**Powered knee prosthesis for treadmill research**

**Who it is for**
- Gait laboratories that test knee control with above-knee amputees.
- A right leg with a powered knee and a passive foot. Power and control come down a tether from the desk.

**What it must do**
- Carry a wearer of 115 kg standing or 95 kg walking: 1,130 N, acting up to 140 mm ahead of the shank's axis.
- Bend from straight to 90° for sitting.
- Give 80 N m peak at any angle, 31 N m continuous from 0 to 60°, and 260°/s.
- Run from 36 V with a 150 W motor rating. The desk amplifier gives 6 A continuous and 24 A in short peaks.
- Resist bending after an emergency stop or a fault, not hang free.

**Size and mass**
- Knee axis to sole: 490 to 560 mm, set for each wearer.
- From the knee down to the foot, nothing more than 45 mm inward of the leg's middle plane.
- At most 6 kg with socket and shoe.

**Use**
- Indoor treadmill at 0.6 m/s, with sweat and skin contact.
- Three million steps. ISO 10328 guides strength, with 50 N m of torsion.

**Must fit**
- Modular prosthetic parts: four M6 on a 36 mm square, pyramid adapters, 30 mm tube.
- A low-profile carbon foot in the wearer's own shoe.
- The lab's six-axis load cell, 58 mm across and 30 high. Top: four M5 on an 18 mm circle and two 4 mm dowel holes 18 mm apart. Underneath: four M5 on a 48 mm circle and a 20 mm pilot. It must read the whole load on the foot.

**Business**
- Two legs a year.
- Aim: 9,000 euros in parts and shop time, without the load cell.
- The maker is a small medical-device firm with a general machine shop. Outside suppliers do casting, moulding, sheet work, welding, printing, composites, coating and circuit boards.

**Design reasoning**

**What push-off and the drive ask for**

Places are (forward, up) in mm from the knee axis, with the leg straight.

- Push-off: 1,130 N × 0.14 m = 158 N m, which tries to over-straighten the knee. That is twice the drive's peak, and it comes at every step.
- Drive: 80 N m at any angle, 31 N m continuous while walking, 260°/s.

The structure and the drive therefore need separate load paths. Mechanical stops take push-off, and the motor works between them.

**Where the motor can go**

A 150 W brushed motor, 40 × 71 mm, gives 0.177 N m at 6 A. The 31 N m then need a reduction near 200.

| Option | At the brief's limits | Verdict |
|---|---|---|
| Motor and strain-wave gear on the knee axis | 0.177 × 160 × 0.75 = 21 N m; motor and encoder alone are 82 long across the knee | Too weak; centred, with a reducer over 8 mm long, it passes the 45 mm inward; the reducer is costly |
| Screw of lead 5 on a crank | 0.177 × 0.9 × 2π × 62.5 / 5 = 12.5 N m | Needs a much larger motor |
| Ball screw 10 × 2 on a crank, behind the pylon | 0.177 × 0.9 × 2π × 62.5 / 2 = 31 N m | Chosen |

**One crank for torque and speed**

At 10,500 rpm the nut moves at 350 mm/s. For 260°/s the crank may be no longer than 77 mm. For 31 N m the lever on the straight knee must be at least 62 mm. A crank pin at (-62, 45) gives both on paper, with the screw at 90% efficiency: its radius is 76.6 and its straight lever 62.5. With the nut pivot at (-66, -296), the nut travels 106 mm over 90°.

The lever is still 63 mm at 70°, but it shrinks to 39 mm at 90°. Two things follow:

- Continuous torque at 90° is 20 N m.
- Peak current must rise from 15 A to just over 24 A, the amplifier's limit, to hold 80 N m. The screw then carries 80 / 0.0393 = 2.0 kN, against its 2.4 kN dynamic rating.

The supply allows 36 × 317 = 11,400 rpm unloaded, which leaves 900 rpm for the load.

**Keeping push-off out of the screw**

If the screw held the knee straight, it would take 158 / 0.0625 = 2.5 kN at each step, over its dynamic rating. A polyurethane wedge on the knee block takes it instead, at 158 / 0.0267 = 5.9 kN. Both its faces point at the knee axis, so every part is squeezed by the same share. Over 21 × 30 mm that is 9.4 MPa. I estimate 2.6° of give, to be tested.

The force returns through the axle into two knee plates, 3.3 kN each with the wearer's weight. Two M6 screws at about 9 kN and a friction of 0.15 hold only 2.7 kN, so each plate also sits on two 8 mm dowels.

Two bumpers stop flexion at 90°. Metal meets metal at 94.5°. A friction hub in the coupling slips at 0.9 N m and parts the rotor from the screw in an overrun. I estimate 3.7 kN on the screw then. In a matched pair of 7000 A bearings the loaded one sees 0.33 × 3.7 = 1.2 kN equivalent, against 2.6 kN static.

**A load cell that reads only the foot**

With the nut's fork below the cell, up to 2 kN of drive force would pass through the sensor. The fork therefore stands on the base plate above it, tied to the pylon sleeve by two side plates. The drive's force closes above the cell.

The cell's rear dowel centres it. The front dowel runs in slots in the base plate and sleeve, so a small error in the 18 mm spacing can't jam the joint.

**Height without touching the linkage**

Sawing the pylon to length would move the nut pivot and change both lever and travel. The pylon keeps its length, and the bought 30 mm tube adapter below the cell is sawn instead. This gives 480 to 580 mm from knee to sole.

The pylon is 34 mm tube with a 3 mm wall: 158,000 / 2,084 = 76 MPa in bending. Its cross-pin holes lie near the neutral axis.

**Making two a year**

No mould or die pays at this volume. The price aim favours a brushed motor, stock tube and catalogue adapters. It also favours a printed socket, which needs no plaster model or hand lay-up.

| Pieces | Material | Process and what it asks |
|---|---|---|
| Moment arm, knee block, knee plates, base plate, nut fork, gimbal, motor cap, motor plate, bearing housing | 7075-T6 | Milled, anodised; pocket corners rounded for the cutter |
| Pylon sleeve | 7075-T6 | Turned, then milled and slit |
| Foot adapter | Titanium grade 5 | Turned, then milled and slit |
| Pylon | 7075-T6 tube | Sawn, faced, cross-drilled |
| Tie rods, bearing cap | 7075-T6 | Turned |
| Anchor plate, collar | 6061-T6 | Milled |
| Socket ring, posts | 6061-T6 | Turned |
| Bracket plates | 6061-T6 | Laser-cut, flat |
| Knee axle, pivot pins | 17-4 PH stainless | Turned, hardened, ground; relief at the head |
| Stop disc, bearing spacer | Stainless 303 | Turned |
| Socket, knee cover, box and lid | PA12 | Printed; 0.5 mm play at fits |
| Stop pads | TPU | Sawn from bar, mitred |
| Socket's end pad | Foam | Cut from sheet |
| Coupling guard | PC | Sawn tube |
| Two circuit boards | FR4 | Etched, soldered |

Bought: motor with encoder, screw and nut, bearings, coupling, lined bushes, potentiometer, modular adapters, foot, plugs and fasteners. Screws in metal threads get medium threadlocker.

**Cables across a moving knee**

The tether is strapped to the wearer's belt and ends at three keyed plugs on a shelf at the socket's front. Motor and encoder cables run under a bandage and loop behind the knee. The signal cable loops in front to a box on the pylon. A hollow-shaft potentiometer on the axle reads the angle, and a rubber cord presses flat on flat to remove backlash.

**Putting it together**

1. Glue the pads into the knee block, press in the dowels, then pin and clamp the pylon. The plates go on afterwards, so the clamp can't pull the bushes out of line.
2. Bring in the arm from behind and above, then slide the axle through.
3. Build the ankle group, push it on the pylon, pin and clamp it, then screw on the bracket plates, which cover the pin.
4. Build the actuator on the bench and hang it from the crank pin and two pivot pins. It comes off the same way for service, once its two cables are freed from the socket.
5. Fit the foot, box, socket and cables.

**Check against the brief**

| Target | Verdict |
|---|---|
| 1,130 N at 140 mm, three million steps | Missed by the ball screw, else to be tested to ISO 10328. The foot adapter's neck would be the tightest place in aluminium: an estimated 159 MPa, about the handbook fatigue strength of 7075-T6, and a break there drops the wearer. The adapter is therefore titanium grade 5, which stands about 500 MPa. It is 1.6 times as stiff and may draw load from the tube inside it, but to no more than 1.6 × 159 = 254 MPa, or 51% of its strength. The tightest place is now the bought 30 mm tube below it: 158,000 / 1,372 = 115 MPa in bending, 72% of what 7075-T6 stands. The notch at the clamp's edge has still to be added; if it takes up the rest, the tube must be titanium. It is sold for 125 kg, but a break there drops the wearer too, so the strength test must include it. The ball screw is a wear part: at a steady 31 N m (500 N) it is rated for (2,400 / 500)³ = 111 million turns, or 1.45 million bends to 60° and back. That is half the target at best, since peaks above 31 N m count by their cube, so the manual has screw and nut replaced within a million steps, at an interval set from the loads recorded in walking. The buyer has yet to be asked whether that will do; if not, the screw needs a rating of at least 3.1 kN |
| 0 to 90° | Met; the pads first touch at these angles |
| 80 N m peak | Missed at 90°: 24 A give 0.708 × 0.9 × 2π × 39.3 / 2 = 79 N m, less friction in the bushes. The motor must change: to one with more torque per ampere, which costs some of the speed below, or to one for more current, which the buyer must then allow |
| 31 N m continuous, 0 to 60° | Not shown: 31.3 N m on the straight knee leaves 1% for that friction, so it hangs on the same change; it falls to 20 N m at 90° |
| 260°/s | Not shown: 350 / 76.6 = 4.57 rad/s, or 262°/s, on the longest lever, if motor, tether and amplifier lose no more than 900 / 317 = 2.8 V. Their drop must be worked out, and the tether's leads thickened if need be |
| 36 V, 150 W | Met as ratings; full speed with full continuous torque is 195 W, so for bursts only |
| Resists after a stop or fault | Missed if the motor's circuit is open. A desk contactor shorts the motor, which then brakes the knee, but a broken lead or a loose power plug frees it. The terminals are soldered, and the manual allows no walking without an overhead harness. The nut's travel leaves no length for a brake in line, so a spring-applied one beside the screw, geared to it, must engage when power fails or the controller finds the motor's circuit open; its torque, room and mass have to be worked out |
| 490 to 560 mm | Met: 480 to 580 |
| 45 mm inward | Met: 38 mm, at the knee screws' heads; the calf shell and brake must keep to 45 too |
| 6 kg | To be weighed. The first estimate was 4.6 kg; the pieces add up to about 5.45 kg with the shoe, which leaves 0.55 kg for the brake, the calf shell and any heavier motor |
| 50 N m torsion | To be tested; I estimate 65 N m for the tube clamp. In titanium, 0.05 mm of play would cost 1.6 times the force to close that it costs in aluminium, and so weaken the grip. The bore therefore has 0.03 mm, which costs 1.6 × 0.03 / 0.05 = 0.96 times as much |
| Sweat and skin contact | Missed by the ball screw and the small steel parts, else to be tested. The machined aluminium is anodised and the socket lacquered. Sweat would rust bare or blackened steel, so the knee axle, the crank pin and the pivot pins are hardened stainless. The screw is bare bearing steel and will rust wherever its grease is gone: the manual has it wiped and greased after each day's walking. The other screws, the circlip, the shim, the dowels and the cross pins are blackened or bare steel and will rust too: the manual has those in sight checked each day, the hidden ones whenever the ball screw is replaced, and any rusted one changed. Before release these parts must become stainless or zinc-flake coated ones of equal strength, and the ball screw a coated one |
| Modular parts, foot, load cell | Met: M6 on a 36 mm square, 30 mm tube, M5 on 18 and 48 mm circles, 4 mm dowels 18 mm apart, 20 mm pilot; nothing rigid bridges the cell |
| 9,000 euros | Not costed; parts and shop time must be priced before release. Served by the brushed motor, stock tube, catalogue adapters and printed socket |

The screw runs bare; only the coupling has a guard. It can catch fingers and clothing, so a calf shell, fixed only above the load cell, must cover it above and below the nut; its room at the 94.5° stop has to be worked out.

Trade-offs I accept:

- The speed suits 0.6 m/s, not a brisk walk.
- The knee plates and the fork each sit on two round dowels in round holes, so an occasional one will need fitting by hand.
- One edge of the bearing housing needs deburring by hand.

The leg can't be released without two things that the model doesn't have:

- The calf shell over the screw.
- The spring-applied brake beside it.

The motor, the ball screw and the steel parts that rust must change as the table says, and two more pieces as well:

- The foot shell's heel must be cut back. At the 94.5° stop, with the foot tilted 7° toes down, the screw's tip clears it by only an estimated 0.5 mm. Check this on each leg.
- The box's two thin slivers of wall must be thickened.

design.py (build123d, millimetres) builds the pieces and their assembly, and ends with product, the parts list, where each made piece names the folder of its shop programs. Its other words: bodies: what moves as one, the first standing still; joins: how the copies of a body hold; joints: a tree, each at 0 in the pose drawn; stops: copies that meet at the end of a range; loops: pins that close a linkage; couples: gears, screws, belts and cables; cables: drawn only; order: each copy with the way it comes from, and how far; show: about six seconds of the product at work; stands: false if it is held, hung or bolted down; mounted: what a wall, door or bench holds; carries: the load of its use; yearly: how many are made in a year; spec: the ratings, loads, sizes and flows of such a product; drives: what moves each axis; tools: tool points with their payload; unit: two parts of one bought reducer or screw; tolerances: datums, sizes and fits that matter, by piece. Part 1 of 3:

FILE: design.py
"""Tethered powered knee prosthesis, right leg: a ball screw behind the pylon swings a moment arm on the thigh."""

import functools
import math

from build123d import *


# Pose and linkage. Places are (forward, up) from the knee axis, with the leg straight; -y is the outer side.
KNEE_HEIGHT = 511.8
SHANK_LEAN = 18.4
FLEXION = 5
FULL_FLEXION, HARD_FLEXION = 90, 94.5  # where the arm meets the bumpers, and the block behind them
CRANK = (-62, 45)
PIVOT = (-66, -296)
LEAD_IN = 0.5
BUSH_LEAD_IN = 1  # it takes the bend under a wrapped bush's flange
END_PLAY = 0.15  # beside each bush flange
PRINT_PLAY = 0.5  # beside and inside printed pieces
RUNNING = 0.03  # off each shaft that turns in a bush

# Threads
PITCH = {2.5: 0.45, 3: 0.5, 4: 0.7, 5: 0.8, 6: 1, 8: 1.25}
CLEAR = {2.5: 2.9, 3: 3.4, 4: 4.5, 5: 5.5, 6: 6.6}
HEAD = {2.5: 4.5, 3: 5.5, 4: 7, 5: 8.5, 6: 10}
KEY = {2.5: 2, 3: 2.5, 4: 3, 5: 4, 6: 5, 8: 6}
SUNK = 2.24  # a countersunk head, in thread diameters
DOWEL, DOWEL_PRESS = 4, 3.98  # the pins, and the undersize reamer for the piece that keeps them
CROSS_PIN_D, CROSS_PIN_L = 6, 45  # ISO 8752
EDGE = 0.3  # edges are broken by so much

# Modular prosthetic adapters: four M6 on a 36 square, and a pyramid on a dome for four M8 set screws
ADAPTER_PITCH = 36
ADAPTER_SIDE, ADAPTER_T = 50, 5
DOME_R, DOME_H = 30, 6
PYRAMID_NECK, PYRAMID_H, PYRAMID_TAPER = 11, 12, 15
PYRAMID_GRIP = 7.5  # where the set screws bear, above the dome
RECEIVER_D, RECEIVER_CORE, RECEIVER_LIFT, RECEIVER_ROOM, RECEIVER_H = 42, 36, 1.5, 24, 24
FOUR_HOLES = [(x * ADAPTER_PITCH / 2, y * ADAPTER_PITCH / 2) for x in (-1, 1) for y in (-1, 1)]

# Socket: up, back, front, half width, fullness (2 is an ellipse), wall
SOCKET_ROWS = [(116, -31, 31, 31, 3.3, 6), (140, -34, 44, 38, 3.3, 6), (165, -37, 55, 45, 2.5, 5.5), (200, -44, 62, 52, 2, 4.5), (280, -63, 73, 66, 2, 4.5), (340, -72, 78, 72, 2, 4.5), (430, -78, 82, 78, 2, 4.5)]
SOCKET_Z = SOCKET_ROWS[0][0]
SOCKET_FLOOR = 24
# Its rolled brim is high on the hip and low in the groin, and makes a wide seat under the ischium: degrees forward from the outer side, top, roll's radius, thickness, drawn in by
BRIM_ROWS = [(0, 424, 9, 5, 0), (45, 418, 9, 5, 0), (90, 404, 11, 5, 0), (135, 386, 10, 5, 0), (180, 368, 11, 6, 0), (225, 372, 22, 8, 8), (270, 376, 22, 8, 8), (315, 408, 12, 6, 2)]
BRIM_FROM, BRIM_ROLL = 316, 80  # where the wall begins to lean in, and the degrees through which it rolls out
VALVE_Z, VALVE_D, VALVE_SEAT = 176, 16, 53  # on the inner side
SHELF_Z, SHELF_T, SHELF_PANEL, SHELF_OUT, SHELF_TURNS = 378, 14, 5, 20, (72, 88, 104)  # the tether comes down from the wearer's belt and plugs in here
HIP_PLUG_D, HIP_PLUG_PITCH, HIP_PLUG_THREAD, HIP_PLUG_NOSE, HIP_PLUG_L, M12 = 16, 1.5, 9, 18, 46, 12  # M12 plugs on an M16 panel thread
RING_D, RING_T, RING_BORE = 62, 6, 34
ANCHOR_SIDE, ANCHOR_T, ANCHOR_POST, ANCHOR_TAP, ANCHOR_PLAY = 51, 8, 12, 16, 1
ANCHOR_SHORT = 1  # the posts end short of the ring, so that the screws clamp the socket's floor
ANCHOR_POST_L = SOCKET_FLOOR - ANCHOR_T - ANCHOR_SHORT
SEAL_CORD, SEAL_SEAT_D, SEAL_SEAT_L = 2.5, 16, 3.4  # an O-ring round each post, squeezed by a fifth
PAD_X, PAD_SIZE, PAD_T = 4, (60, 58, 18), 6
WRAP_LOW, WRAP_TURN, WRAP_TURNS, WRAP_T = 200, 19, 6, 1.4
WRAP_EDGE = [(-80, 274), (-40, 294), (0, 307), (40, 306), (90, 288)]
TAPE_EDGE, TAPE_T = [(-80, 300), (-40, 324), (0, 328), (40, 319), (90, 294)], 0.8  # a band of tape holds the cables above the wrap
# Cables under the wrap: diameter, and degrees forward from the outer side at its lower and upper edge
POWER_WAY, ENCODER_WAY, SENSOR_WAY = (7, -6, -10), (4.5, 26, 48), (3.5, 128, 112)

# Moment arm
ARM_W, ARM_TOP, HUB_R, ARM_TIP_R = 50, 55, 19, 13
ARM_NOSE, ARM_CHIN, DECK_BACK = 28, 27.5, -28
ARM_ROOT, ARM_SLOPE = -34, 8  # where its underside leaves the web, and the degrees at which it rises from there
ARM_GAP, SLOT_END, SLOT_R = 32, -36, 7  # the slot for the actuator's eye
ADAPTER_TAP = 12.5
# The knee block's horn turns in a pocket under the deck. A web closes the pocket behind and meets the extension pad; a lip closes it in front
POCKET_W, POCKET_ROOF, POCKET_R, POCKET_BLEND, LIP_X, LIP_Z = 36, 39, 5.5, 1.5, 22, 32.5
WEB_LEAN, WEB_T, WEB_UNDER, WEB_ROOM, POCKET_BACK = 45, 7, 11, 20.5, -10.5
CHEEK_Y = (ARM_W + POCKET_W) / 4

# Knee axle, bushes and angle sensor
AXLE_D, AXLE_HEAD_D, AXLE_HEAD_T, AXLE_RELIEF, AXLE_FLAT, AXLE_FLAT_W = 12, 18, 2.5, 0.6, 0.6, 6
CLIP_GROOVE, CLIP_SLOT, CLIP_T = 11.5, 1.1, 1  # DIN 471, 12 x 1
SHIM_D, SHIM_T = 18, 0.5  # DIN 988
SPIGOT_D, SPIGOT_FLAT, SPIGOT_PLAY = 4, 3.5, 0.05  # the D-shaped hole of the potentiometer
CORD_D, CORD_L, CORD_SQUEEZE, CORD_GROOVE = 1.5, 3.5, 0.35, 2  # a rubber cord in the spigot's back presses flat on flat, so that the potentiometer turns without backlash
BUSH_WALL, BUSH_PRESS = 1, 0.04  # over their H7 seats
KNEE_BUSH, CRANK_BUSH, PIVOT_BUSH = (12, 7, 20), (10, 12, 18), (8, 7.5, 15)  # bore, length, flange
PIN_D, PIVOT_D = 10, 8
POT_W, POT_L, POT_H, POT_ROTOR_D = 11, 12, 2.2, 6.5
BOARD_T, SENSOR_BOARD_D, SENSOR_LIFT, SENSOR_SHAFT_HOLE, BOARD_HOLE = 1.6, 33, 5, 5, 2.7
SENSOR_SCREWS, SENSOR_SOCKET_Y = [(-13, 0), (13, 0)], -11.5

# Knee plates, block and cover
KNEE_GAP = ARM_W + 2 * (BUSH_WALL + END_PLAY)
KNEE_PLATE_T, KNEE_PLATE_W, KNEE_FOOT, KNEE_PLATE_R = 6, 36, -82, 8
KNEE_FACE = KNEE_GAP / 2 + KNEE_PLATE_T
KNEE_SCREWS = (-50, -70)
KNEE_DOWELS = [(-7, -29), (7, -29)]
KNEE_DOWEL, KNEE_DOWEL_PRESS, KNEE_DOWEL_L, KNEE_DOWEL_HOLE = 8, 7.98, 20, 15.5  # they carry the extension stop's thrust from the plates into the block at every step
BLOCK_TOP, BLOCK_FRONT, BLOCK_BACK = -22, 24, -20.5
BLOCK_H = BLOCK_TOP - KNEE_FOOT
BLOCK_SLAB, BLOCK_RING_D, BLOCK_PAD_W, BLOCK_BLEND, BLOCK_ROOF = 46, 39, 18, 7, 13
LUG_W, BLOCK_NOSE, BLOCK_PINCH_X, BLOCK_PINCH_Z, PINCH_SEAT, PINCH_TAP, SLIT = 16, 27, 22, (-36, -52), 8, 22, 2
SAW_D, SAW_IN, SAW_END = 63, 1.5, -26  # the slit runs out under the block's roof, so that the plates' seats stay apart
# The horn carries the extension pad. It is a solid sector that fills the mouth of the arm's pocket at every angle, so that no finger gets in
HORN_W, HORN_R, HORN_BROW, HORN_HUB, HORN_FRONT = 30, 38, 20, 13, 23
HORN_ROOT, HORN_NECK, HORN_COVE, HORN_BLEND, HORN_HOLE = 4.5, 11, 6.5, 5, 12.5
# The stops are wedges of polyurethane, 98 Shore A; their seats leave them room to bulge
STOP_PAD_AT, STOP_PAD_L, STOP_PAD_ANGLE = 26.7, 21, 20  # the extension pad's faces point at the knee's axis, so that all of it is squeezed alike
STOP_PAD_T = 2 * STOP_PAD_AT * math.tan(math.radians(STOP_PAD_ANGLE / 2))
BUMPER_AT, BUMPER_L, BUMPER_T, BUMPER_SEAT_L, BUMPER_SEAT_Y, BUMPER_SEAT_R = 52, 24, 12.5, 26, 14.5, 3.5
BUMPER_W, BUMPER_Y = (ARM_W - ARM_GAP) / 2, (ARM_W + ARM_GAP) / 4
STOP_PAD_WEDGE, BUMPER_WEDGE = (STOP_PAD_L, HORN_W, STOP_PAD_T, STOP_PAD_ANGLE / 2, STOP_PAD_ANGLE / 2), (BUMPER_L, BUMPER_W, BUMPER_T, ARM_SLOPE, 0)
COVER_D, COVER_H, COVER_WALL, COVER_NOTCH, COVER_SINK = 38, 13, 1.8, 3.6, 2.6
KNEE_LEAD, LEAD_CLIP_AT, LEAD_CLIP_TURN = 3.2, (-5, -36), -20  # the sensor's lead, and the P-clip that grips it just under the cover
LEAD_CLIP_D, LEAD_CLIP_W, LEAD_CLIP_T, LEAD_CLIP_HOLE, LEAD_CLIP_REACH = 3, 10, 1.2, 4.4, 9.5
LEAD_CLIP = Pos(*LEAD_CLIP_AT) * Rot(0, 0, LEAD_CLIP_TURN)
LEAD_CLIP_SCREW = tuple((LEAD_CLIP * Pos(LEAD_CLIP_REACH, 0)).position)[:2]
AXLE_START = -KNEE_FACE - 2 * END_PLAY  # along the axle, from the leg's middle outward
GROOVE_AT = KNEE_FACE + SHIM_T + END_PLAY
AXLE_END = GROOVE_AT + CLIP_SLOT + 1.2
POT_AT = KNEE_FACE + SENSOR_LIFT + BOARD_T
SPIGOT_END = POT_AT + POT_H + 0.8
SPIGOT_FLAT_AT = (SPIGOT_D / 2 - SPIGOT_FLAT, POT_AT - 1)  # off the axis, and where it starts
CORD_FLOOR = SPIGOT_D / 2 - CORD_D + CORD_SQUEEZE

# Pylon, sleeve and collar
TUBE_D, TUBE_WALL = 34, 3  # 34 mm modular tube, drawn, without a step: 76 MPa at the 158 N m of pushing off
PYLON_SEAT = TUBE_D + 0.05  # the slit clamps close this play
BASE_TOP, BASE_T, BASE_R, BASE_BACK = -320, 10, 30, -55
SLEEVE_TOP, COLLAR_H = -208, 24
SLEEVE_H = SLEEVE_TOP - BASE_TOP
SLEEVE_D, NECK_D, SLEEVE_FLOOR, SLEEVE_SLIT, SLEEVE_SLIT_L = 41, 38, 8, 3, 38
BAND_D, BAND_W, BRACKET_GAP, BAND_DEPTH = 55.5, 14, 52, 42
PYLON_FOOT = BASE_TOP + SLEEVE_FLOOR
PYLON_L = BLOCK_TOP - BLOCK_ROOF - PYLON_FOOT
KNEE_CROSS_PIN, SLEEVE_CROSS_PIN = CROSS_PINS = (-60, -282)  # behind the plates, they clock the fork to the knee and take the screw's pull
COLLAR_D, COLLAR_NOSE, COLLAR_PINCH_X, COLLAR_PINCH_Z, COLLAR_BLEND = 46, 30, 24, (6, 18), 5.5
COLLAR_BORE = NECK_D + 0.05

# Lower bracket
BRACKET_T, BRACKET_TOP, BRACKET_FRONT, BRACKET_BACK = 4, -235, 21, -52
SLEEVE_SCREWS = (-262, -301)
FORK_SCREW = (-42, -301)
FORK_H, FORK_TAIL, FORK_R = 34, 14, 10
FORK_FRONT, FORK_W, FORK_GAP, FORK_BLEND = -34, 57, 43, 3
FORK_BOLTS, FORK_TAP, FORK_HEAD_D, FORK_HEAD_H = [(-43, -10), (-43, 10)], 10, 10, 5.5
FORK_DOWELS = [(-43, -20), (-43, 20)]
DOWEL_L, DOWEL_HOLE = 12, 7.5
GIMBAL_W, GIMBAL_DEPTH, GIMBAL_TOP, GIMBAL_H, GIMBAL_R = 42, 24, 12, 24, 4
PIVOT_HEAD_D, PIVOT_HEAD_T = 13, 3
PIVOT_HEAD_Y = FORK_W / 2 + BUSH_WALL + END_PLAY
PIVOT_GROOVE_Y, PIVOT_GROOVE_D, PIVOT_GROOVE_W = 15, 7.2, 4  # for a set screw

# Load cell and foot adapter
CELL_D, CELL_H = 58, 30
CELL_TOP = BASE_TOP - BASE_T
CELL_INNER_PCD, CELL_OUTER_PCD, CELL_PILOT_D, CELL_PILOT_H, CELL_TAP = 18, 48, 20, 2, 11  # the inner screws' heads stand inside the pylon
CELL_BOLTS = [(CELL_INNER_PCD / 2 * math.cos(math.radians(a)), CELL_INNER_PCD / 2 * math.sin(math.radians(a))) for a in (45, 135, 225, 315)]
# The rear dowel is pressed into the base plate, and centres cell and sleeve. The front one stands on the floor of its hole in the cell, and clocks plate and sleeve by slots that point at the rear one
CENTRE_DOWEL, CLOCK_DOWEL = CELL_DOWELS = [(-CELL_INNER_PCD / 2, 0), (CELL_INNER_PCD / 2, 0)]
CELL_DOWEL_IN, CELL_DOWEL_HOLE = 6, 7
DOWEL_SLOT_L, DOWEL_SLOT_W, DOWEL_SLOT_DEPTH, DOWEL_SLOT_BAND = 5, DOWEL + 0.05, 4, 0.02  # the sleeve's slot is blind, and keeps the dowel in
FOOT_BOLTS = [(x * CELL_OUTER_PCD / CELL_INNER_PCD, y * CELL_OUTER_PCD / CELL_INNER_PCD) for x, y in CELL_BOLTS]
FOOT_FLANGE_T, FOOT_CLAMP_D, FOOT_CLAMP_L, FOOT_CLAMP_FLOOR, FOOT_ROOT = 7, 37, 41, 4, 1.5  # the foot adapter is a slit clamp for 30 mm modular tube
FOOT_BAND_H, FOOT_NECK_D, FOOT_COVE = 13, 35, 4  # a thin neck parts the clamp's band from the flange, so that the band can close
FOOT_FLARE_D, FOOT_FLARE_L, FOOT_FLARE_R = 37.4, 3, 10  # the neck flares into the flange, just inside the screws' heads, and so eases the notch at its root
FOOT_NOSE, FOOT_BLEND, FOOT_PINCH, FOOT_PINCH_SEAT = 26, 5.5, (-20.5, FOOT_BAND_H / 2 - FOOT_CLAMP_L), 10  # its screw, of class 12.9, is tightened to 4 N m on a degreased tube
FOOT_SLIT, FOOT_RELIEF_D, FOOT_RELIEF_Z = 3, 8, -14  # the slit ends in a round hole
# The pylon is part of the linkage and keeps its length. The leg's height is set by sawing the bought tube adapter, as on any modular leg:
# from 10 shorter than drawn to 90 longer, which gives 480 to 580 from knee to sole
FOOT_TUBE_D, FOOT_TUBE_WALL, FOOT_TUBE_L = 30, 2.5, 48
FOOT_SEAT = FOOT_TUBE_D + 0.03  # closer than the aluminium clamps: titanium is stiffer, and a wider play would cost it grip
FOOT_PYRAMID_Z = CELL_TOP - CELL_H - FOOT_CLAMP_FLOOR - FOOT_TUBE_L - RECEIVER_H

# Actuator: lengths down the screw from the crank pin
CAP_AT, CAP_T, CAP_D, EYE_R = 40, 6, 58, 11
EYE_W = ARM_GAP - 2 * (BUSH_WALL + END_PLAY)
SCALLOP_X, SCALLOP_R = 25.5, 19  # the cap passes the pylon in deep flexion
STEM, STEM_RELIEF = (-13, -36), 7  # the eye's stem is thinned on both sides
CAGE = [(x * 20, y * 15) for x in (-1, 1) for y in (-1, 1)]
PLATE_L, PLATE_W, PLATE_R = 58, 44, 6
MOTOR_AT, MOTOR_PLATE_T = 132, 8
HOUSING_AT, HOUSING_T, BOSS_D = 186, 10, 42
ROD_D, POST_D, SEAT_DEPTH, SEAT_PLAY, ROD_TAP = 8, 10, 2, 0.1, 12
ROD_L = MOTOR_AT - CAP_AT - CAP_T + 2 * SEAT_DEPTH
POST_L = HOUSING_AT - MOTOR_AT - MOTOR_PLATE_T + 2 * SEAT_DEPTH
MOTOR_D, MOTOR_L, MOTOR_PILOT, MOTOR_PCD, MOTOR_SCREWS, SHAFT_D, SHAFT_L, SHAFT_FLAT = 40, 71, 15, 22, 6, 6, 20, 0.5  # maxon RE 40
ENCODER_D, ENCODER_L = 25, 11
TERMINALS, TAB_W, TAB_T, TAB_H = [(-10, -13.5), (10, -13.5)], 2.8, 0.5, 6
COUPLING_AT, COUPLING_D, HUB_L, DISC_L, HUB_SCREW_AT, TENON_W, TENON_H = 144, 20, 9, 8, 4, 5, 3
SLIP_L, SLIP_D, SLIP_PACK = 13, 25, 6  # the motor's hub slips at 0.9 N m, a quarter over the motor's peak
COUPLING_L = SLIP_L + DISC_L + HUB_L
GUARD_D, GUARD_WALL, GUARD_L, GUARD_HOLE = 40, 2, 45.4, 5  # a clear tube between the posts, added to keep fingers off the coupling
GUARD_HOLES = [HOUSING_AT - COUPLING_AT - z for z in (HUB_SCREW_AT, COUPLING_L - HUB_SCREW_AT)]  # for the hubs' key
BEARING_BORE, BEARING_D, BEARING_W, INNER_RING_D = 10, 26, 8, 14.5  # 7000 A angular contact, a matched pair set back to back: clamped ring to ring, it has a light preload
HOUSING_LIP, HOUSING_HOLE, CAP_SPIGOT, BEARING_CAP_T, BEARING_CAP_PCD, CAP_TAP = 2, 22, 1.5, 4, 34, 8
CAP_GAP = 0.5  # the cap stands off the housing, so that its screws clamp the outer rings
CAP_SPIGOT_D = BEARING_D - 0.05
SPACER_D, SPACER_L, SPACER_BORE, LOCK_NUT_H = 14, 4, 8.05, 4
SCREW_AT = HOUSING_AT + HOUSING_LIP + 2 * BEARING_W
HOUSING_H = SCREW_AT + CAP_SPIGOT - CAP_GAP - HOUSING_AT
SCREW_D, SCREW_LEAD, SCREW_L = 10, 2, 157
SHOULDER_D, SHOULDER_L = 13, 4  # the screw's collar, on which the bearings stand
STOP_D, STOP_T, STOP_TAP = 16, 3, 10  # a disc on the screw's tip keeps the nut on
BEARING_SEAT_L, JOURNAL_D, JOURNAL_L, JOURNAL_THREAD, DRIVE_END_L = 15.5, 8, 29, 10, 10
NUT_D, NUT_L, NUT_FLANGE_D, NUT_FLANGE_T, NUT_FLATS, NUT_PCD, NUT_TAP = 18, 28, 35, 5, 22, 27, 8.5
PIVOT_L = PIVOT_HEAD_Y - NUT_D / 2  # the pins go in until they meet the nut
NUT_BOLTS = [(NUT_PCD / 2 * math.cos(math.radians(a)), NUT_PCD / 2 * math.sin(math.radians(a))) for a in (60, 120, 240, 300)]
BEARING_CAP_BOLTS = [(BEARING_CAP_PCD / 2 * math.cos(math.radians(a)), BEARING_CAP_PCD / 2 * math.sin(math.radians(a))) for a in (0, 90, 180, 270)]
MOTOR_BOLTS = [(MOTOR_PCD / 2 * math.cos(2 * math.pi * k / MOTOR_SCREWS), MOTOR_PCD / 2 * math.sin(2 * math.pi * k / MOTOR_SCREWS)) for k in range(MOTOR_SCREWS)]

# Interface box on the pylon's outer side; its heights count from the pylon's axis
BOX_AT, BOX_W, BOX_L, BOX_R = (9, -112), 24, 54, 3
BOX_BACK, BOX_FLOOR, BOX_BOARD, BOX_RIM, BOX_WALL, LID_T = 12, 24.5, 26.5, 41, 1.6, 2  # the plugs go in from above, and their wires loop under the lid
BOX_SCREWS, LID_SINK = [(-6, 21), (6, -21)], 6
INTERFACE_W, INTERFACE_L = 20, 50
TETHER_PORT, POT_PORT, CELL_PORT = 17, -10.5, -3  # up the front wall, up the back wall, along the lower wall
PORT_Z, CELL_PORT_Z = 37, 33
POT_CABLE, CELL_CABLE, CABLE_GRIP = 2.4, 3, 0.75  # the lid squeezes each cable to this share of its diameter
BOX_PORTS = [((BOX_W - BOX_WALL) / 2, TETHER_PORT, PORT_Z, 0, SENSOR_WAY[0]), ((BOX_WALL - BOX_W) / 2, POT_PORT, PORT_Z, 0, POT_CABLE), (CELL_PORT, (BOX_WALL - BOX_L) / 2, CELL_PORT_Z, 90, CELL_CABLE)]
TIE_W, TIE_T, BOX_TIES, SADDLE_TOP = 3.6, 1.2, (-97, -120), 19
POT_PLUG_AT, POT_PLUG_TURN, POT_PLUG_SIZE = -107, -30, (12, 8, 32)
CELL_PLUG_AT, CELL_PLUG_TURN, CELL_PLUG_D, CELL_PLUG_L, CELL_SOCKET_L, CELL_TIE = -181, 15, 17, 29, 23, -174
CAGE_TIE, SLEEVE_TIE, CELL_ON_SLEEVE = 78, -290, (23, -11)

# Shoe and foot, lofted through rows: along, outer, inner, bottom, top, fullness above and below, widest line
UPPER_ROWS = [(-103, -38, 38, -490, -366, (3, 5), -460), (-62, -40, 40, -492, -356, (3, 5), -462), (-30, -41, 41, -495, -350, (3, 5), -464), (2, -43, 42, -498, -356, (2.8, 5), -467),
              (32, -46, 44, -502, -378, (2.4, 5), -470), (64, -50, 47, -505, -404, (2.2, 5), -472), (102, -52, 50, -505, -423, (2.3, 5), -472), (136, -49, 51, -502, -433, (2.5, 5), -468),
              (191, -42, 50, -494, -432, (2.6, 4), -457)]
UPPER_ENDS = dict(start=(34, "z"), end=(46, "dome"))
SOLE_ROWS = [(-107, -42, 42, -484, -452, (4, 5), -474), (-60, -44, 44, -488, -454, (4, 6), -478), (-10, -44, 43, -493, -460, (4, 6), -484), (60, -53, 50, -500, -468, (4, 6), -490),
             (104, -56, 54, -499, -468, (4, 6), -490), (138, -53, 55, -493, -462, (4, 6), -483), (195, -45, 53, -472, -448, (4, 4), -463)]
SOLE_ENDS = dict(start=(38, "z"), end=(48, "z"))
WELT = [(-115, -460), (-60, -467), (0, -474), (60, -481), (110, -480), (160, -470), (200, -453)]
FOOTBED = [(-115, -457), (-60, -461), (0, -467), (60, -473), (110, -473), (160, -464), (200, -448)]
COLLAR_LINE = [(-115, -416), (-95, -418), (-72, -422), (-48, -415), (-22, -393), (4, -377), (26, -379), (48, -380)]
COUNTER_EDGE = [(22, -370), (27, -410), (24, -432), (6, -452), (-4, -468)]
SHOE_RIBS, SHOE_RIB_W, SHOE_RIB_RISE, SHOE_RIB_T = [(-10, -422, 52), (-9, -436, 46)], 4, 31, 2.4  # on the counter: middle and length
HEEL_CAP_EDGE = [(-90, -421), (-84, -433), (-69, -448), (-47, -457), (-36, -464)]
LUG_FIRST, LUG_PITCH, LUG_COUNT, LUG_GROOVE = -68, 33, 8, 7
MUDGUARD_EDGE = [(40, -476), (80, -464), (116, -451), (150, -448), (168, -440), (174, -420)]
UPPER_T, COUNTER_T, MIDSOLE_T, MIDSOLE_H, SHOE_COLLAR_D = 4, 1.2, 2, 8, 8
PULL_TAB, PULL_TAB_SIZE, PULL_TAB_T = (-106, -430), (18, 8, 12), 1.5
SHELL_T, SHELL_TOP, SHELL_ROOM, SHELL_HEEL_GAP, FOOT_BOLT_X = 6, -428, (-72, 122), 28, 14
BLADE_T, BLADE_W, BLADE_ENDS, KEEL_T, KEEL_FLAT, KEEL_ARCH, FOOT_PLATE_T = 4, 44, (-83, 150), 8, (-24, 24), (-62, 108), 8
LACE_ROWS, LACE_SPAN, LACE_W, LACE_T, LACE_LOOP = (46, 60, 74, 88, 102), 19, 4, 2.4, (39, -408)

LOW = (Align.CENTER, Align.CENTER, Align.MIN)
HIGH = (Align.CENTER, Align.CENTER, Align.MAX)
FLIP = Rot(180, 0, 0)
SIDES = (-1, 1)


def flank(x, z, y):
    """A place on the leg's side, with its own z pointing away from the leg's middle and its own y up."""
    return Pos(x, y, z) * Rot(0, 0, 0 if y < 0 else 180) * Rot(90, 0, 0)


def spot(frame, x, y, z):
    return (frame * Pos(x, y, z)).position


def way(frame, x, y, z):
    return (spot(frame, x, y, z) - frame.position).normalized()


def screw_length(flexion):
    """From the crank pin to the nut's pivot."""
    return (spot(Rot(0, -flexion, 0), CRANK[0], 0, CRANK[1]) - Vector(PIVOT[0], 0, PIVOT[1])).length


SHANK = Pos(0, 0, KNEE_HEIGHT) * Rot(0, SHANK_LEAN, 0)
THIGH = SHANK * Rot(0, -FLEXION, 0)
CRANK_PIN = spot(THIGH, CRANK[0], 0, CRANK[1])
NUT_PIVOT = spot(SHANK, PIVOT[0], 0, PIVOT[1])
DRIVE = Pos(CRANK_PIN) * Rot(0, math.degrees(math.atan2(CRANK_PIN.X - NUT_PIVOT.X, CRANK_PIN.Z - NUT_PIVOT.Z)), 0)
GIMBAL = DRIVE * Pos(0, 0, -screw_length(FLEXION))


# Features that many pieces share
def lead_in(d, size=LEAD_IN):
    Cone(d / 2, d / 2 + size, size, align=HIGH, mode=Mode.SUBTRACT)


def tapped(m, depth):
    """A blind thread, drilled two pitches deeper."""
    Cylinder(m / 2, depth, align=HIGH, mode=Mode.SUBTRACT)
    Cylinder((m - PITCH[m]) / 2, depth + 2 * PITCH[m], align=HIGH, mode=Mode.SUBTRACT)


def bore(d, depth):
    Cylinder(d / 2, depth, align=HIGH, mode=Mode.SUBTRACT)


def countersunk(m, depth):
    bore(CLEAR[m], depth)
    lead_in(CLEAR[m], (SUNK * m - CLEAR[m]) / 2)


def rounded_outline(corners):
    """A polygon from (x, y, corner radius)."""
    with BuildSketch() as outline:
        Polygon(*[c[:2] for c in corners], align=None)
        for x, y, radius in corners:
            if radius:
                fillet(outline.vertices().sort_by_distance((x, y, 0))[0], radius)
    return outline.sketch


def wedge(length, width, thick, under, over):
    """A slice off a bar, about its middle; its two faces are mitred by so many degrees, and part toward +x."""
    with BuildPart() as slice_off:
        with BuildSketch(Plane.XZ):
            Polygon(*[(x, s * (thick / 2 + x * math.tan(math.radians(angle)))) for s, angle in ((-1, under), (1, over)) for x in (s * length / 2, -s * length / 2)], align=None)
        extrude(amount=width / 2, both=True)
    return slice_off.part


def band_round(*things):
    """The outline of a band drawn tight round circles (x, y, radius), taken anticlockwise."""
    with BuildSketch() as outline:
        with BuildLine() as line:
            for k, (x, y, r) in enumerate(things):
                ends = []
                for (x0, y0, r0), (x1, y1, r1) in ((things[k - 1], things[k]), (things[k], things[(k + 1) % len(things)])):
                    ends.append(math.atan2(y1 - y0, x1 - x0) - math.acos((r0 - r1) / math.hypot(x1 - x0, y1 - y0)))
                CenterArc((x, y), r, math.degrees(ends[0]), math.degrees(ends[1] - ends[0]) % 360)
                x1, y1, r1 = things[(k + 1) % len(things)]
                Line((x + r * math.cos(ends[1]), y + r * math.sin(ends[1])), (x1 + r1 * math.cos(ends[1]), y1 + r1 * math.sin(ends[1])))
        make_face(line.edges())
    return outline.sketch


def below(line, lift=0, plane=Plane.XZ, sign=-1):
    """All that lies under (or over) a curve in side view."""
    points = [(a, z + lift) for a, z in line]
    far = points[0][1] + sign * 250
    with BuildPart() as slab:
        with BuildSketch(plane):
            with BuildLine():
                Spline(*points)
                Polyline(points[-1], (points[-1][0], far), (points[0][0], far), points[0])
            make_face()
        extrude(amount=120, both=True)
    return slab.part


def between(rows, at):
    """The row at any place, on curves that pass through the given rows and never overshoot them."""
    steps = [b[0] - a[0] for a, b in zip(rows, rows[1:])]
    rates = [[(v - u) / h for u, v in zip(a, b)] for a, b, h in zip(rows, rows[1:], steps)]
    slopes = [rates[0], *([2 * p * q / (p + q) if p * q > 0 else 0 for p, q in zip(a, b)] for a, b in zip(rates, rates[1:])), rates[-1]]
    k = min(max(sum(r[0] <= at for r in rows) - 1, 0), len(steps) - 1)
    t, h = (at - rows[k][0]) / steps[k], steps[k]
    return [(1 + 2 * t) * (1 - t) ** 2 * a + t * (1 - t) ** 2 * h * p + t * t * (3 - 2 * t) * b + t * t * (t - 1) * h * q for a, b, p, q in zip(rows[k], rows[k + 1], slopes[k], slopes[k + 1])][1:]


def ring_of(points):
    return Wire(Edge.make_spline(points, periodic=True, parameters=list(range(len(points) + 1))))


def on_section(x, y0, y1, z0, z1, above, under, mid, turn):
    """A point of a full oval across x; turn is 90 degrees at its crown."""
    c, s = math.cos(math.radians(turn)), math.sin(math.radians(turn))
    power, high = (above, z1 - mid) if s > 0 else (under, mid - z0)
    reach = (abs(c) ** power + abs(s) ** power) ** (-1 / power)
    return Vector(x, (y0 + y1) / 2 + (y1 - y0) / 2 * reach * c, mid + high * reach * s)


def laid(rows, wall, start, end):
    """The rows drawn in by a wall, and closed at both ends by a dome or an upright barrel."""
    rows = [(*r[:5], *r[5], r[6]) for r in rows]
    near = [(rows[max(k - 1, 0)], rows[min(k + 1, len(rows) - 1)]) for k in range(len(rows))]
    rows = [(r[0], *(r[i] + wall * math.hypot(1, (b[i] - a[i]) / (b[0] - a[0])) * (1 if i % 2 else -1) for i in range(1, 5)), *r[5:]) for r, (a, b) in zip(rows, near)]
    closed = []
    for tip, sign, (depth, how) in ((rows[0], 1, start), (rows[-1], -1, end)):
        for f in (0.12, 0.25, 0.4, 0.55, 0.7, 0.82, 0.92, 0.98):
            x = tip[0] + sign * (wall + (depth - wall) * (1 - math.sqrt(1 - f * f)))
            y0, y1, z0, z1, above, under, mid = between(rows, x)
            y, fz = (y0 + y1) / 2, f if how == "dome" else 1 - 1.3 * (1 - f) ** 4
            closed.append((x, y + (y0 - y) * f, y + (y1 - y) * f, mid + (z0 - mid) * fz, mid + (z1 - mid) * fz, above, under, mid))
    return sorted(closed + rows[1:-1])


def body(rows, wall, start, end, count=36):
    """A smooth solid along x, lofted through sections at even steps."""
    rows, run = laid(rows, wall, start, end), [0]
    for a, b in zip(rows, rows[1:]):
        run.append(run[-1] + math.hypot(b[0] - a[0], max(abs(v - u) for u, v in zip(a[1:5], b[1:5]))))
    table = [(s, *r) for s, r in zip(run, rows)]
    return Solid.make_loft([ring_of([on_section(*between(table, run[-1] * i / (count - 1)), 270 + 12 * k) for k in range(30)]) for i in range(count)])


# Socket
def on_socket(z, turn, lift=0):
    """A point over the socket's wall, so many degrees forward from its outer side."""
    back, front, half, power, _ = between(SOCKET_ROWS, z)
    c, s = math.cos(math.radians(turn)), math.sin(math.radians(turn))
    reach = (abs(c) ** power + abs(s) ** power) ** (-1 / power)
    return Vector((back + front) / 2 + ((front - back) / 2 + lift) * reach * s, -(half + lift) * reach * c, z)


def socket_profile(turn, steps=18):
    """The wall in section: up its outside, round the brim and down its inside."""
    top, roll, thick, tuck = between([(row[0] + lap, *row[1:]) for lap in (0, 360) for row in BRIM_ROWS], turn)
    start, wall = top - roll, SOCKET_ROWS[-1][-1]

    def side(low, inside):
        for k in range(steps + 1):
            z = low + (start - low) * math.sin(k / steps * math.radians(80)) / math.sin(math.radians(80))
            share = max(z - BRIM_FROM, 0) / (start - BRIM_FROM)
            share = share * share * (3 - 2 * share)
            yield z, -tuck * share - (between(SOCKET_ROWS, z)[-1] if inside else (wall - thick) * share)

    def rolled(angle, radius):
        return start + radius * math.sin(math.radians(angle)), roll - wall - tuck - radius * math.cos(math.radians(angle))

    z, lift = rolled(BRIM_ROLL, roll - thick / 2)
    lip = [(z - thick / 2 * math.sin(math.radians(BRIM_ROLL + a)), lift + thick / 2 * math.cos(math.radians(BRIM_ROLL + a))) for a in (-45, -90, -135)]
    under, over = ([rolled(BRIM_ROLL * k / 3, radius) for k in (1, 2, 3)] for radius in (roll - thick, roll))
    inside = [*side(SOCKET_Z + SOCKET_FLOOR, True), *over]
    return [on_socket(z, turn, lift) for z, lift in (*side(SOCKET_Z, False), *under, *lip, *reversed(inside))]


VALVE = flank(sum(between(SOCKET_ROWS, VALVE_Z)[:2]) / 2, VALVE_Z, VALVE_SEAT)
SHELF_HOLES = [on_socket(SHELF_Z, turn, SHELF_OUT) for turn in SHELF_TURNS]


def make_socket():
    floor = SOCKET_Z + SOCKET_FLOOR
    with BuildPart() as bosses:
        with Locations(VALVE):
            Cylinder(VALVE_D / 2 + 5, 14, align=HIGH)
        extrude(Plane.XY.offset(SHELF_Z) * band_round((30, 0, 45), *[(p.X, p.Y, HIP_PLUG_D / 2 + 6) for p in SHELF_HOLES]), amount=SHELF_T, dir=(0, 0, -1))
        add(Solid.make_loft([ring_of([on_socket(z, 270 + 15 * k, -2) for k in range(24)]) for z in range(floor, SHELF_Z + 15, 15)]), mode=Mode.SUBTRACT)
    with BuildPart() as socket:
        add(Solid.make_loft([ring_of(points) for points in zip(*[socket_profile(135 + 10 * k) for k in range(36)])]))
        add(bosses.part)
        with Locations(*SHELF_HOLES):
            bore(HIP_PLUG_D + PRINT_PLAY, SHELF_T)
            with Locations((0, 0, -SHELF_PANEL)):
                bore(HIP_PLUG_D + 5, SHELF_T)
        with BuildPart(mode=Mode.SUBTRACT) as pocket:
            with BuildSketch(Plane.XY.offset(floor - ANCHOR_T)):
                offset(anchor_outline(), ANCHOR_PLAY)
            extrude(amount=3 * ANCHOR_T)
            fillet(pocket.edges().group_by(Axis.Z)[0], ANCHOR_PLAY)
        with Locations(*[(x, y, floor) for x, y in FOUR_HOLES]):
            bore(ANCHOR_POST + PRINT_PLAY, SOCKET_FLOOR)
            bore(SEAL_SEAT_D, ANCHOR_T + SEAL_SEAT_L)
        with Locations(VALVE):
            bore(VALVE_D + PRINT_PLAY, 20)
    return socket.part


def cable_turn(cable, z):
    return cable[1] + (cable[2] - cable[1]) * (z - WRAP_LOW) / (WRAP_TURN * WRAP_TURNS)


def wrap_ring(z, lift):
    """One turn of the bandage, which rises over each cable."""
    def rise(turn):
        return sum((c[0] + 1) * math.exp(-(((turn - cable_turn(c, z)) / (2.2 * c[0])) ** 2)) for c in (POWER_WAY, ENCODER_WAY, SENSOR_WAY))
    return ring_of([on_socket(z, turn, lift + rise(turn)) for turn in range(-120, 240, 5)])


def make_wrap():
    turns = [WRAP_LOW + WRAP_TURN * k for k in range(WRAP_TURNS + 1)]
    with BuildPart() as wrap:
        add(Solid.make_loft([wrap_ring(z + up, WRAP_T + proud) for z in turns for up, proud in ((0, 0), (2, 0.9))], ruled=True))
        add(Solid.make_loft([wrap_ring(z, -0.15) for z in (WRAP_LOW - 2, *(z + WRAP_TURN / 2 for z in turns))]), mode=Mode.SUBTRACT)
        add(below(WRAP_EDGE, sign=1), mode=Mode.SUBTRACT)
    return wrap.part


def make_tape():
    levels = range(WRAP_EDGE[0][1] - 2, max(z for _, z in TAPE_EDGE) + 10, 12)
    with BuildPart() as tape:
        add(Solid.make_loft([wrap_ring(z, TAPE_T) for z in levels], ruled=True))
        add(Solid.make_loft([wrap_ring(z, -0.15) for z in levels], ruled=True), mode=Mode.SUBTRACT)
        add(below(WRAP_EDGE, 0.1), mode=Mode.SUBTRACT)
        add(below(TAPE_EDGE, sign=1), mode=Mode.SUBTRACT)
    return tape.part


def make_valve():
    with BuildPart() as valve:
        Cylinder(VALVE_D / 2, 9, align=HIGH)
        Cylinder(VALVE_D / 2 + 3, 3, align=LOW)
        Cylinder(VALVE_D / 2 - 3, 6, align=LOW)  # release button
        fillet(valve.edges().sort_by(Axis.Z)[-1], 1.5)
    return valve.part


def make_socket_ring():
    with BuildPart() as ring:
        Cylinder(RING_D / 2, RING_T, align=HIGH)
        bore(RING_BORE, RING_T)
        chamfer(ring.edges().filter_by(GeomType.CIRCLE), LEAD_IN)
        with Locations(*FOUR_HOLES):
            bore(CLEAR[6], RING_T)
    return ring.part


def anchor_outline():
    with BuildSketch() as outline:
        RectangleRounded(ANCHOR_SIDE, ANCHOR_SIDE, (ANCHOR_SIDE - ADAPTER_PITCH) / 2)
    return outline.sketch


def make_anchor_plate():
    with BuildPart() as plate:
        extrude(anchor_outline(), amount=ANCHOR_T)
        with Locations(*FOUR_HOLES):
            Cylinder(ANCHOR_POST / 2, ANCHOR_POST_L, align=HIGH)
        chamfer(plate.edges().group_by(Axis.Z)[0], LEAD_IN)
        with Locations(*[Pos(x, y, -ANCHOR_POST_L) * FLIP for x, y in FOUR_HOLES]):
            tapped(6, ANCHOR_TAP)
    return plate.part


def make_post_seal():
    with BuildPart() as seal:
        Torus((ANCHOR_POST + SEAL_CORD) / 2, SEAL_CORD / 2)
    return seal.part


def pad_outline():
    with BuildSketch() as outline:
        RectangleRounded(*PAD_SIZE)
    return outline.sketch


def make_end_pad():
    with BuildPart() as pad:
        extrude(pad_outline(), amount=PAD_T)
    return pad.part


# Modular adapters; their origin is the middle of the dome's base
GRIP_SCREWS = [Rot(0, 0, turn) * Pos(PYRAMID_NECK / 2 + PYRAMID_GRIP * math.tan(math.radians(PYRAMID_TAPER)), 0, DOME_H + PYRAMID_GRIP) * Rot(0, 90 + PYRAMID_TAPER, 0) * Pos(0, 0, 12) for turn in (0, 90, 180, 270)]


def dome():
    with BuildPart() as cap:
        with Locations((0, 0, DOME_H - DOME_R)):
            Sphere(DOME_R)
        split(bisect_by=Plane.XY)
    return cap.part


def pyramid():
    with BuildPart() as male:
        add(dome())
        with BuildSketch(Plane.XY.offset(DOME_H)) as neck:
            Rectangle(PYRAMID_NECK, PYRAMID_NECK)
        extrude(neck.sketch, amount=PYRAMID_H, taper=-PYRAMID_TAPER)
        extrude(neck.sketch, amount=-2)
        chamfer(male.edges().group_by(Axis.Z)[-1], 0.6)
    return male.part


def receiver():
    with BuildPart() as female:
        with Locations((0, 0, RECEIVER_LIFT)):
            Cylinder(RECEIVER_D / 2, RECEIVER_H - RECEIVER_LIFT, align=LOW)
        chamfer(female.edges().filter_by(GeomType.CIRCLE), 2)
        with BuildSketch():  # flutes between the four bosses let screws and a driver pass
            with PolarLocations(RECEIVER_CORE / 2 + 10.2, 4, 45):
                Circle(10)
        extrude(amount=RECEIVER_H, mode=Mode.SUBTRACT)
        add(dome(), mode=Mode.SUBTRACT)
        with BuildSketch():
            RectangleRounded(RECEIVER_ROOM, RECEIVER_ROOM, 6)
        extrude(amount=RECEIVER_H - 3, mode=Mode.SUBTRACT)
        with Locations(*GRIP_SCREWS):
            Cylinder(4, 22, mode=Mode.SUBTRACT)
    return female.part


def make_knee_pyramid():
    with BuildPart() as adapter:
        with BuildSketch():
            RectangleRounded(ADAPTER_SIDE, ADAPTER_SIDE, 7)
        extrude(amount=-ADAPTER_T)
        with Locations(*FOUR_HOLES):
            countersunk(6, ADAPTER_T)
        add(pyramid())
    return adapter.part


SOCKET_ADAPTER_H = SOCKET_Z - RING_T - ARM_TOP - ADAPTER_T


def make_socket_adapter():
    under = SOCKET_ADAPTER_H - ADAPTER_T
    with BuildPart() as adapter:
        add(receiver())
        with Locations((0, 0, RECEIVER_H)):
            Cylinder(RECEIVER_CORE / 2, under - RECEIVER_H, align=LOW)
        with BuildSketch(Plane.XY.offset(under)):
            RectangleRounded(ADAPTER_SIDE, ADAPTER_SIDE, 7)
        extrude(amount=ADAPTER_T)
        with Locations(*[Pos(x, y, under) * FLIP for x, y in FOUR_HOLES]):
            countersunk(6, ADAPTER_T)
        with Locations((0, 0, SOCKET_ADAPTER_H)):
            bore(30, SOCKET_ADAPTER_H - RECEIVER_H)
    return adapter.part


def make_tube_adapter():
    with BuildPart() as adapter:
        add(receiver())
        with Locations((0, 0, RECEIVER_H)):
            Cylinder(FOOT_TUBE_D / 2, FOOT_TUBE_L, align=LOW)
        chamfer(adapter.edges().sort_by(Axis.Z)[-1], LEAD_IN)
        with Locations((0, 0, RECEIVER_H + FOOT_TUBE_L)):
            bore(FOOT_TUBE_D - 2 * FOOT_TUBE_WALL, FOOT_TUBE_L)
    return adapter.part


# Foot and shoe
@functools.cache
def last(wall):
    return body(UPPER_ROWS, wall, **UPPER_ENDS)


def bed(x, lift):
    return between(FOOTBED, x)[0] + lift


def blade_blank():
    with BuildPart() as blank:
        with BuildSketch(Plane.XY.offset(FOOT_PYRAMID_Z)):
            with Locations((sum(BLADE_ENDS) / 2, 0)):
                SlotOverall(BLADE_ENDS[1] - BLADE_ENDS[0], BLADE_W)
        extrude(amount=-80)
        add(below(FOOTBED, SHELL_T + BLADE_T), mode=Mode.INTERSECT)
    return blank.part


KEEL_TOP = FOOT_PYRAMID_Z - FOOT_PLATE_T


def keel_arch(top, lift):
    """All under a curve that rises from the heel to a flat below the pyramid, and falls to the forefoot."""
    (heel, toe), (back, front) = KEEL_ARCH, KEEL_FLAT
    with BuildSketch(Plane.XZ) as outline:
        with BuildLine():
            rise = Spline((heel, bed(heel, lift)), (back, top), tangents=((1, 0.1), (1, 0)))
            fall = Spline((front, top), (toe, bed(toe, lift)), tangents=((1, 0), (1, -0.15)))
            Line(rise @ 1, fall @ 0)
            Polyline(fall @ 1, (toe, top - 40), (heel, top - 40), rise @ 0)
        make_face()
    return outline.sketch

def make_foot_keel():
    with BuildPart() as keel:
        add(blade_blank())
        extrude(keel_arch(KEEL_TOP, SHELL_T + BLADE_T + 0.5), amount=BLADE_W / 2 - 1, both=True)
        extrude(keel_arch(KEEL_TOP - KEEL_T, SHELL_T - 0.5), amount=BLADE_W, both=True, mode=Mode.SUBTRACT)
        add(below(FOOTBED, SHELL_T), mode=Mode.SUBTRACT)
        with Locations(*[Pos(s * FOOT_BOLT_X, 0, KEEL_TOP - KEEL_T) * FLIP for s in SIDES]):
            countersunk(6, KEEL_T)
    return keel.part


def make_foot_pyramid():
    with BuildPart() as adapter:
        with BuildSketch():
            RectangleRounded(44, 40, 8)
        extrude(amount=-FOOT_PLATE_T)
        add(pyramid())
        with Locations(*[Pos(s * FOOT_BOLT_X, 0, -FOOT_PLATE_T) * FLIP for s in SIDES]):
            bore(6, FOOT_PLATE_T)
    return adapter.part


def make_foot_shell():
    with BuildPart() as room:  # the blade's toe lies in a pocket, and its heel under a catch on each side
        with Locations((sum(SHELL_ROOM) / 2, 0, SHELL_TOP)):
            Box(SHELL_ROOM[1] - SHELL_ROOM[0], 200, 200)
        with Locations((SHELL_ROOM[0], 0, SHELL_TOP)):
            Box(80, SHELL_HEEL_GAP, 200)
        add(last(UPPER_T + SHELL_T), mode=Mode.INTERSECT)
        add(blade_blank())
        add(below(FOOTBED, SHELL_T), mode=Mode.SUBTRACT)
    with BuildPart() as shell:
        add(last(UPPER_T + 0.1))
        add(room.part, mode=Mode.SUBTRACT)
        add(below(FOOTBED), mode=Mode.SUBTRACT)
        split(bisect_by=Plane.XY.offset(SHELL_TOP), keep=Keep.BOTTOM)
    return shell.part


@functools.cache
def make_shoe_upper():
    with BuildPart() as upper:
        add(last(0))
        add(last(UPPER_T) - below(FOOTBED), mode=Mode.SUBTRACT)
        add(below(WELT), mode=Mode.SUBTRACT)
        add(below(COLLAR_LINE, -SHOE_COLLAR_D / 2, sign=1), mode=Mode.SUBTRACT)
    return upper.part


def make_shoe_collar():
    """The padded roll on the upper's rim, from one side of the tongue round the heel to the other."""
    inside, outside = (skin.inner_wires()[0] for skin in make_shoe_upper().faces().sort_by(SortBy.AREA)[-2:])
    rim = sorted((p for p in (inside.position_at(k / 24) for k in range(24)) if p.X < LACE_LOOP[0] - 10), key=lambda p: math.atan2(p.Y, -p.X))
    path = Edge.make_spline([(p + outside.closest_points(p)[0]) / 2 + (0, 0, SHOE_COLLAR_D / 3) for p in rim])
    with BuildPart() as collar:
        with BuildSketch(Plane(path @ 0, z_dir=path % 0)):
            Circle(SHOE_COLLAR_D / 2)
        sweep(path=path)
        fillet(collar.faces().filter_by(GeomType.PLANE).edges(), SHOE_COLLAR_D / 4)
    return collar.part


def overlay(edge, end, thick=COUNTER_T):
    """A panel sewn onto the upper above the midsole, from its edge in side view to the shoe's end."""
    with BuildPart() as panel:
        with BuildSketch(Plane.XZ):
            with BuildLine():
                Spline(*edge)
                Polyline(edge[-1], (end, edge[-1][1]), (end, edge[0][1]), edge[0])
            make_face()
        extrude(amount=60, both=True)
        add(below(WELT, MIDSOLE_H + 0.1), mode=Mode.SUBTRACT)
        add(last(-thick), mode=Mode.INTERSECT)
    return panel.part


def make_shoe_counter():
    length, across, width = PULL_TAB_SIZE
    with BuildPart() as ribs:
        with BuildSketch(Plane.XZ):
            for x, z, rib in SHOE_RIBS:
                with Locations((x, z)):
                    SlotOverall(rib, SHOE_RIB_W, rotation=SHOE_RIB_RISE)
        extrude(amount=60, both=True)
        add(last(-SHOE_RIB_T), mode=Mode.INTERSECT)
    with BuildPart() as counter:
        add(overlay(COUNTER_EDGE, -112))
        add(overlay(HEEL_CAP_EDGE, -112, SHOE_RIB_T))
        add(ribs.part)
        add(below(COLLAR_LINE, 2 - SHOE_COLLAR_D, sign=1), mode=Mode.SUBTRACT)
        with BuildSketch(Plane.XZ):  # pull tab
            with Locations(PULL_TAB):
                SlotOverall(length, across, rotation=120)
                SlotOverall(length - 2 * PULL_TAB_T, across - 2 * PULL_TAB_T, rotation=120, mode=Mode.SUBTRACT)
        extrude(amount=width / 2, both=True)
        add(last(0), mode=Mode.SUBTRACT)
    return counter.part


def make_shoe_mudguard():
    with BuildPart() as mudguard:
        add(overlay(MUDGUARD_EDGE, 198))
        add(last(0), mode=Mode.SUBTRACT)
    return mudguard.part


def make_shoe_midsole():
    with BuildPart() as midsole:
        add(last(-MIDSOLE_T))
        add(below(WELT, MIDSOLE_H, sign=1), mode=Mode.SUBTRACT)
        add(below(WELT), mode=Mode.SUBTRACT)
        add(last(0), mode=Mode.SUBTRACT)
    return midsole.part


def make_shoe_lace():
    with BuildPart() as lace:
        with BuildSketch(Plane.XY.offset(-445)):  # criss-cross over the instep
            for a, b in zip(LACE_ROWS, LACE_ROWS[1:]):
                with Locations(((a + b) / 2, 0)):
                    for s in SIDES:
                        SlotCenterToCenter(math.hypot(b - a, 2 * LACE_SPAN) + 2, LACE_W, rotation=math.degrees(math.atan2(2 * s * LACE_SPAN, b - a)))
        extrude(amount=80)
        with BuildSketch(Plane.XZ.offset(LACE_SPAN - 4), Plane.XZ.offset(-LACE_SPAN - 46)):  # the bow hangs over both sides
            with Locations(LACE_LOOP):
                Ellipse(10.5, 23)
                Ellipse(10.5 - LACE_W, 23 - LACE_W, mode=Mode.SUBTRACT)
        extrude(amount=50)
        add(last(-LACE_T), mode=Mode.INTERSECT)
        add(last(0), mode=Mode.SUBTRACT)
    return lace.part


def make_shoe_sole():
    tread = [(r[0], r[3]) for r in SOLE_ROWS]
    with BuildPart() as sole:
        add(body(SOLE_ROWS, 0, **SOLE_ENDS))
        add(below(WELT, sign=1), mode=Mode.SUBTRACT)
        with BuildSketch(Plane.XZ):  # flex grooves between the lugs
            with Locations(*[(x, between(tread, x)[0]) for x in range(LUG_FIRST, LUG_FIRST + LUG_COUNT * LUG_PITCH, LUG_PITCH)]):
                SlotOverall(3.4 * LUG_GROOVE, LUG_GROOVE, rotation=-32)
        extrude(amount=70, both=True, mode=Mode.SUBTRACT)
    return sole.part


# Knee
WEB = Rot(0, -WEB_LEAN, 0)  # its z runs outward along the web's face
# The pocket is cut from below in three steps, and then along the web: frame, back, front, roof
POCKET_CUTS = [(Pos(), -2 * HUB_R, 2 * HUB_R, WEB_UNDER), (Pos(), POCKET_BACK, 2 * HUB_R, LIP_Z), (Pos(), POCKET_BACK, LIP_X, POCKET_ROOF), (WEB, 0, WEB_ROOM, POCKET_ROOF)]


def web_back(x, flexion=0):
    """The height of the web's back, with the knee bent so far."""
    lean = math.radians(WEB_LEAN + flexion)
    return -(WEB_T + x * math.cos(lean)) / math.sin(lean)


def arm_under(x):
    """The height of the arm's underside, behind the web."""
    return web_back(ARM_ROOT) + (ARM_ROOT - x) * math.tan(math.radians(ARM_SLOPE))


def arm_outline():
    tip, scoop = CRANK[0] - ARM_TIP_R, ARM_TOP - 4
    with BuildSketch() as outline:
        add(rounded_outline([(HUB_R, 0, 0), (HUB_R, ARM_CHIN, 8), (ARM_NOSE, ARM_CHIN + ARM_NOSE - HUB_R, 8), (ARM_NOSE, ARM_TOP, 2.5), (DECK_BACK, ARM_TOP, 6), (-41, scoop, 20), (tip, CRANK[1] + 17, ARM_TIP_R),
                             (tip, arm_under(tip), 9), (ARM_ROOT, web_back(ARM_ROOT), 7), (-HUB_R, web_back(-HUB_R), 8), (-HUB_R, 0, 0)]))
        Circle(HUB_R)
    return outline.sketch


def arm_pocket(back, front):
    """A cut between the cheeks, seen along the cutter."""
    with BuildSketch() as outline:
        with Locations(((back + front) / 2, 0)):
            RectangleRounded(front - back, POCKET_W, POCKET_R)
    return outline.sketch


def arm_slot():
    """The way between the cheeks, behind the deck, in plan."""
    return rounded_outline([(SLOT_END, -ARM_GAP / 2, SLOT_R), (SLOT_END, ARM_GAP / 2, SLOT_R), (-90, ARM_GAP / 2, 0), (-90, -ARM_GAP / 2, 0)])


def make_moment_arm():
    with BuildPart() as arm:
        extrude(Plane.XZ * arm_outline(), amount=ARM_W / 2, both=True)
        for frame, back, front, roof in POCKET_CUTS:
            with BuildPart(mode=Mode.PRIVATE) as cut:
                extrude(Pos(0, 0, roof) * arm_pocket(back, front), amount=-roof - HUB_R - 1)
                fillet(cut.edges().group_by(Axis.Z)[-1], POCKET_BLEND)
            add(frame * cut.part, mode=Mode.SUBTRACT)
        extrude(arm_slot(), amount=70, mode=Mode.SUBTRACT)
        for d, (x, z) in ((AXLE_D, (0, 0)), (PIN_D, CRANK)):
            with Locations(*[flank(x, z, s * ARM_W / 2) for s in SIDES]):
                bore(d, ARM_W / 2)
                lead_in(d)
        with Locations(*[(x, y, ARM_TOP) for x, y in FOUR_HOLES]):
            tapped(6, ADAPTER_TAP)
        with Locations(*[Pos(HUB_R, s * CHEEK_Y, 0) * Rot(0, 90, 0) for s in SIDES]):  # set screws onto the axle
            bore(4, HUB_R)
    return arm.part


def make_knee_axle():
    with BuildPart() as axle:
        with Locations((0, 0, AXLE_START)):
            Cylinder(AXLE_HEAD_D / 2, AXLE_HEAD_T, align=HIGH)
            Cylinder((AXLE_D - RUNNING) / 2, AXLE_END - AXLE_START, align=LOW)
        ends = axle.edges().filter_by(GeomType.CIRCLE).sort_by(Axis.Z)
        chamfer([ends[0], ends[-1]], EDGE)
        with Locations((0, 0, AXLE_END)):
            Cylinder((SPIGOT_D - SPIGOT_PLAY) / 2, SPIGOT_END - AXLE_END, align=LOW)
        chamfer(axle.edges().filter_by(GeomType.CIRCLE).sort_by(Axis.Z)[-1], EDGE)
        with Locations((0, 0, AXLE_START + AXLE_RELIEF)):  # run-out for the grinding wheel
            Torus(AXLE_D / 2, AXLE_RELIEF, mode=Mode.SUBTRACT)
        with BuildSketch(Plane.XY.offset(GROOVE_AT)):
            Circle(AXLE_D)
            Circle(CLIP_GROOVE / 2, mode=Mode.SUBTRACT)
        extrude(amount=CLIP_SLOT, mode=Mode.SUBTRACT)
        with Locations(*[(AXLE_D / 2 - AXLE_FLAT, 0, s * CHEEK_Y) for s in SIDES]):
            Box(2, AXLE_D, AXLE_FLAT_W, align=(Align.MIN, Align.CENTER, Align.CENTER), mode=Mode.SUBTRACT)
        with Locations((0, *SPIGOT_FLAT_AT)):
            Box(SPIGOT_D, 2, 6, align=(Align.CENTER, Align.MAX, Align.MIN), mode=Mode.SUBTRACT)
        with BuildSketch(Plane.XZ.offset(-CORD_FLOOR)):  # groove for the cord
            with Locations((0, SPIGOT_END)):
                SlotCenterToCenter(2 * CORD_L, CORD_GROOVE, rotation=90)
        extrude(amount=-SPIGOT_D, mode=Mode.SUBTRACT)
    return axle.part


def make_spigot_cord():
    with BuildPart() as cord:
        Cylinder(CORD_D / 2, CORD_L, align=HIGH)
    return cord.part


def knee_plate_outline():
    half = KNEE_PLATE_W / 2
    with BuildSketch() as outline:
        with BuildLine():
            lean = math.asin((HUB_R - half) / math.hypot(half - KNEE_PLATE_R, KNEE_FOOT))
            top = CenterArc((0, 0), HUB_R, -math.degrees(lean), 180 + 2 * math.degrees(lean))
            FilletPolyline(top @ 1, (-half, KNEE_FOOT), (half, KNEE_FOOT), top @ 0, radius=KNEE_PLATE_R)
        make_face()
    return outline.sketch


def make_knee_plate():
    seat = KNEE_BUSH[0] + 2 * BUSH_WALL
    with BuildPart() as plate:
        extrude(knee_plate_outline(), amount=KNEE_PLATE_T)
        with Locations(FLIP):
            bore(seat, KNEE_PLATE_T)
            lead_in(seat, BUSH_LEAD_IN)
        for d, places in ((CLEAR[6], [(0, y) for y in KNEE_SCREWS]), (KNEE_DOWEL, KNEE_DOWELS), (2.5, SENSOR_SCREWS), (4, [LEAD_CLIP_SCREW])):
            with Locations(*[(x, y, KNEE_PLATE_T) for x, y in places]):
                bore(d, KNEE_PLATE_T)
        with Locations(*[Pos(x, y) * FLIP for x, y in KNEE_DOWELS]):
            lead_in(KNEE_DOWEL, EDGE)
    return plate.part
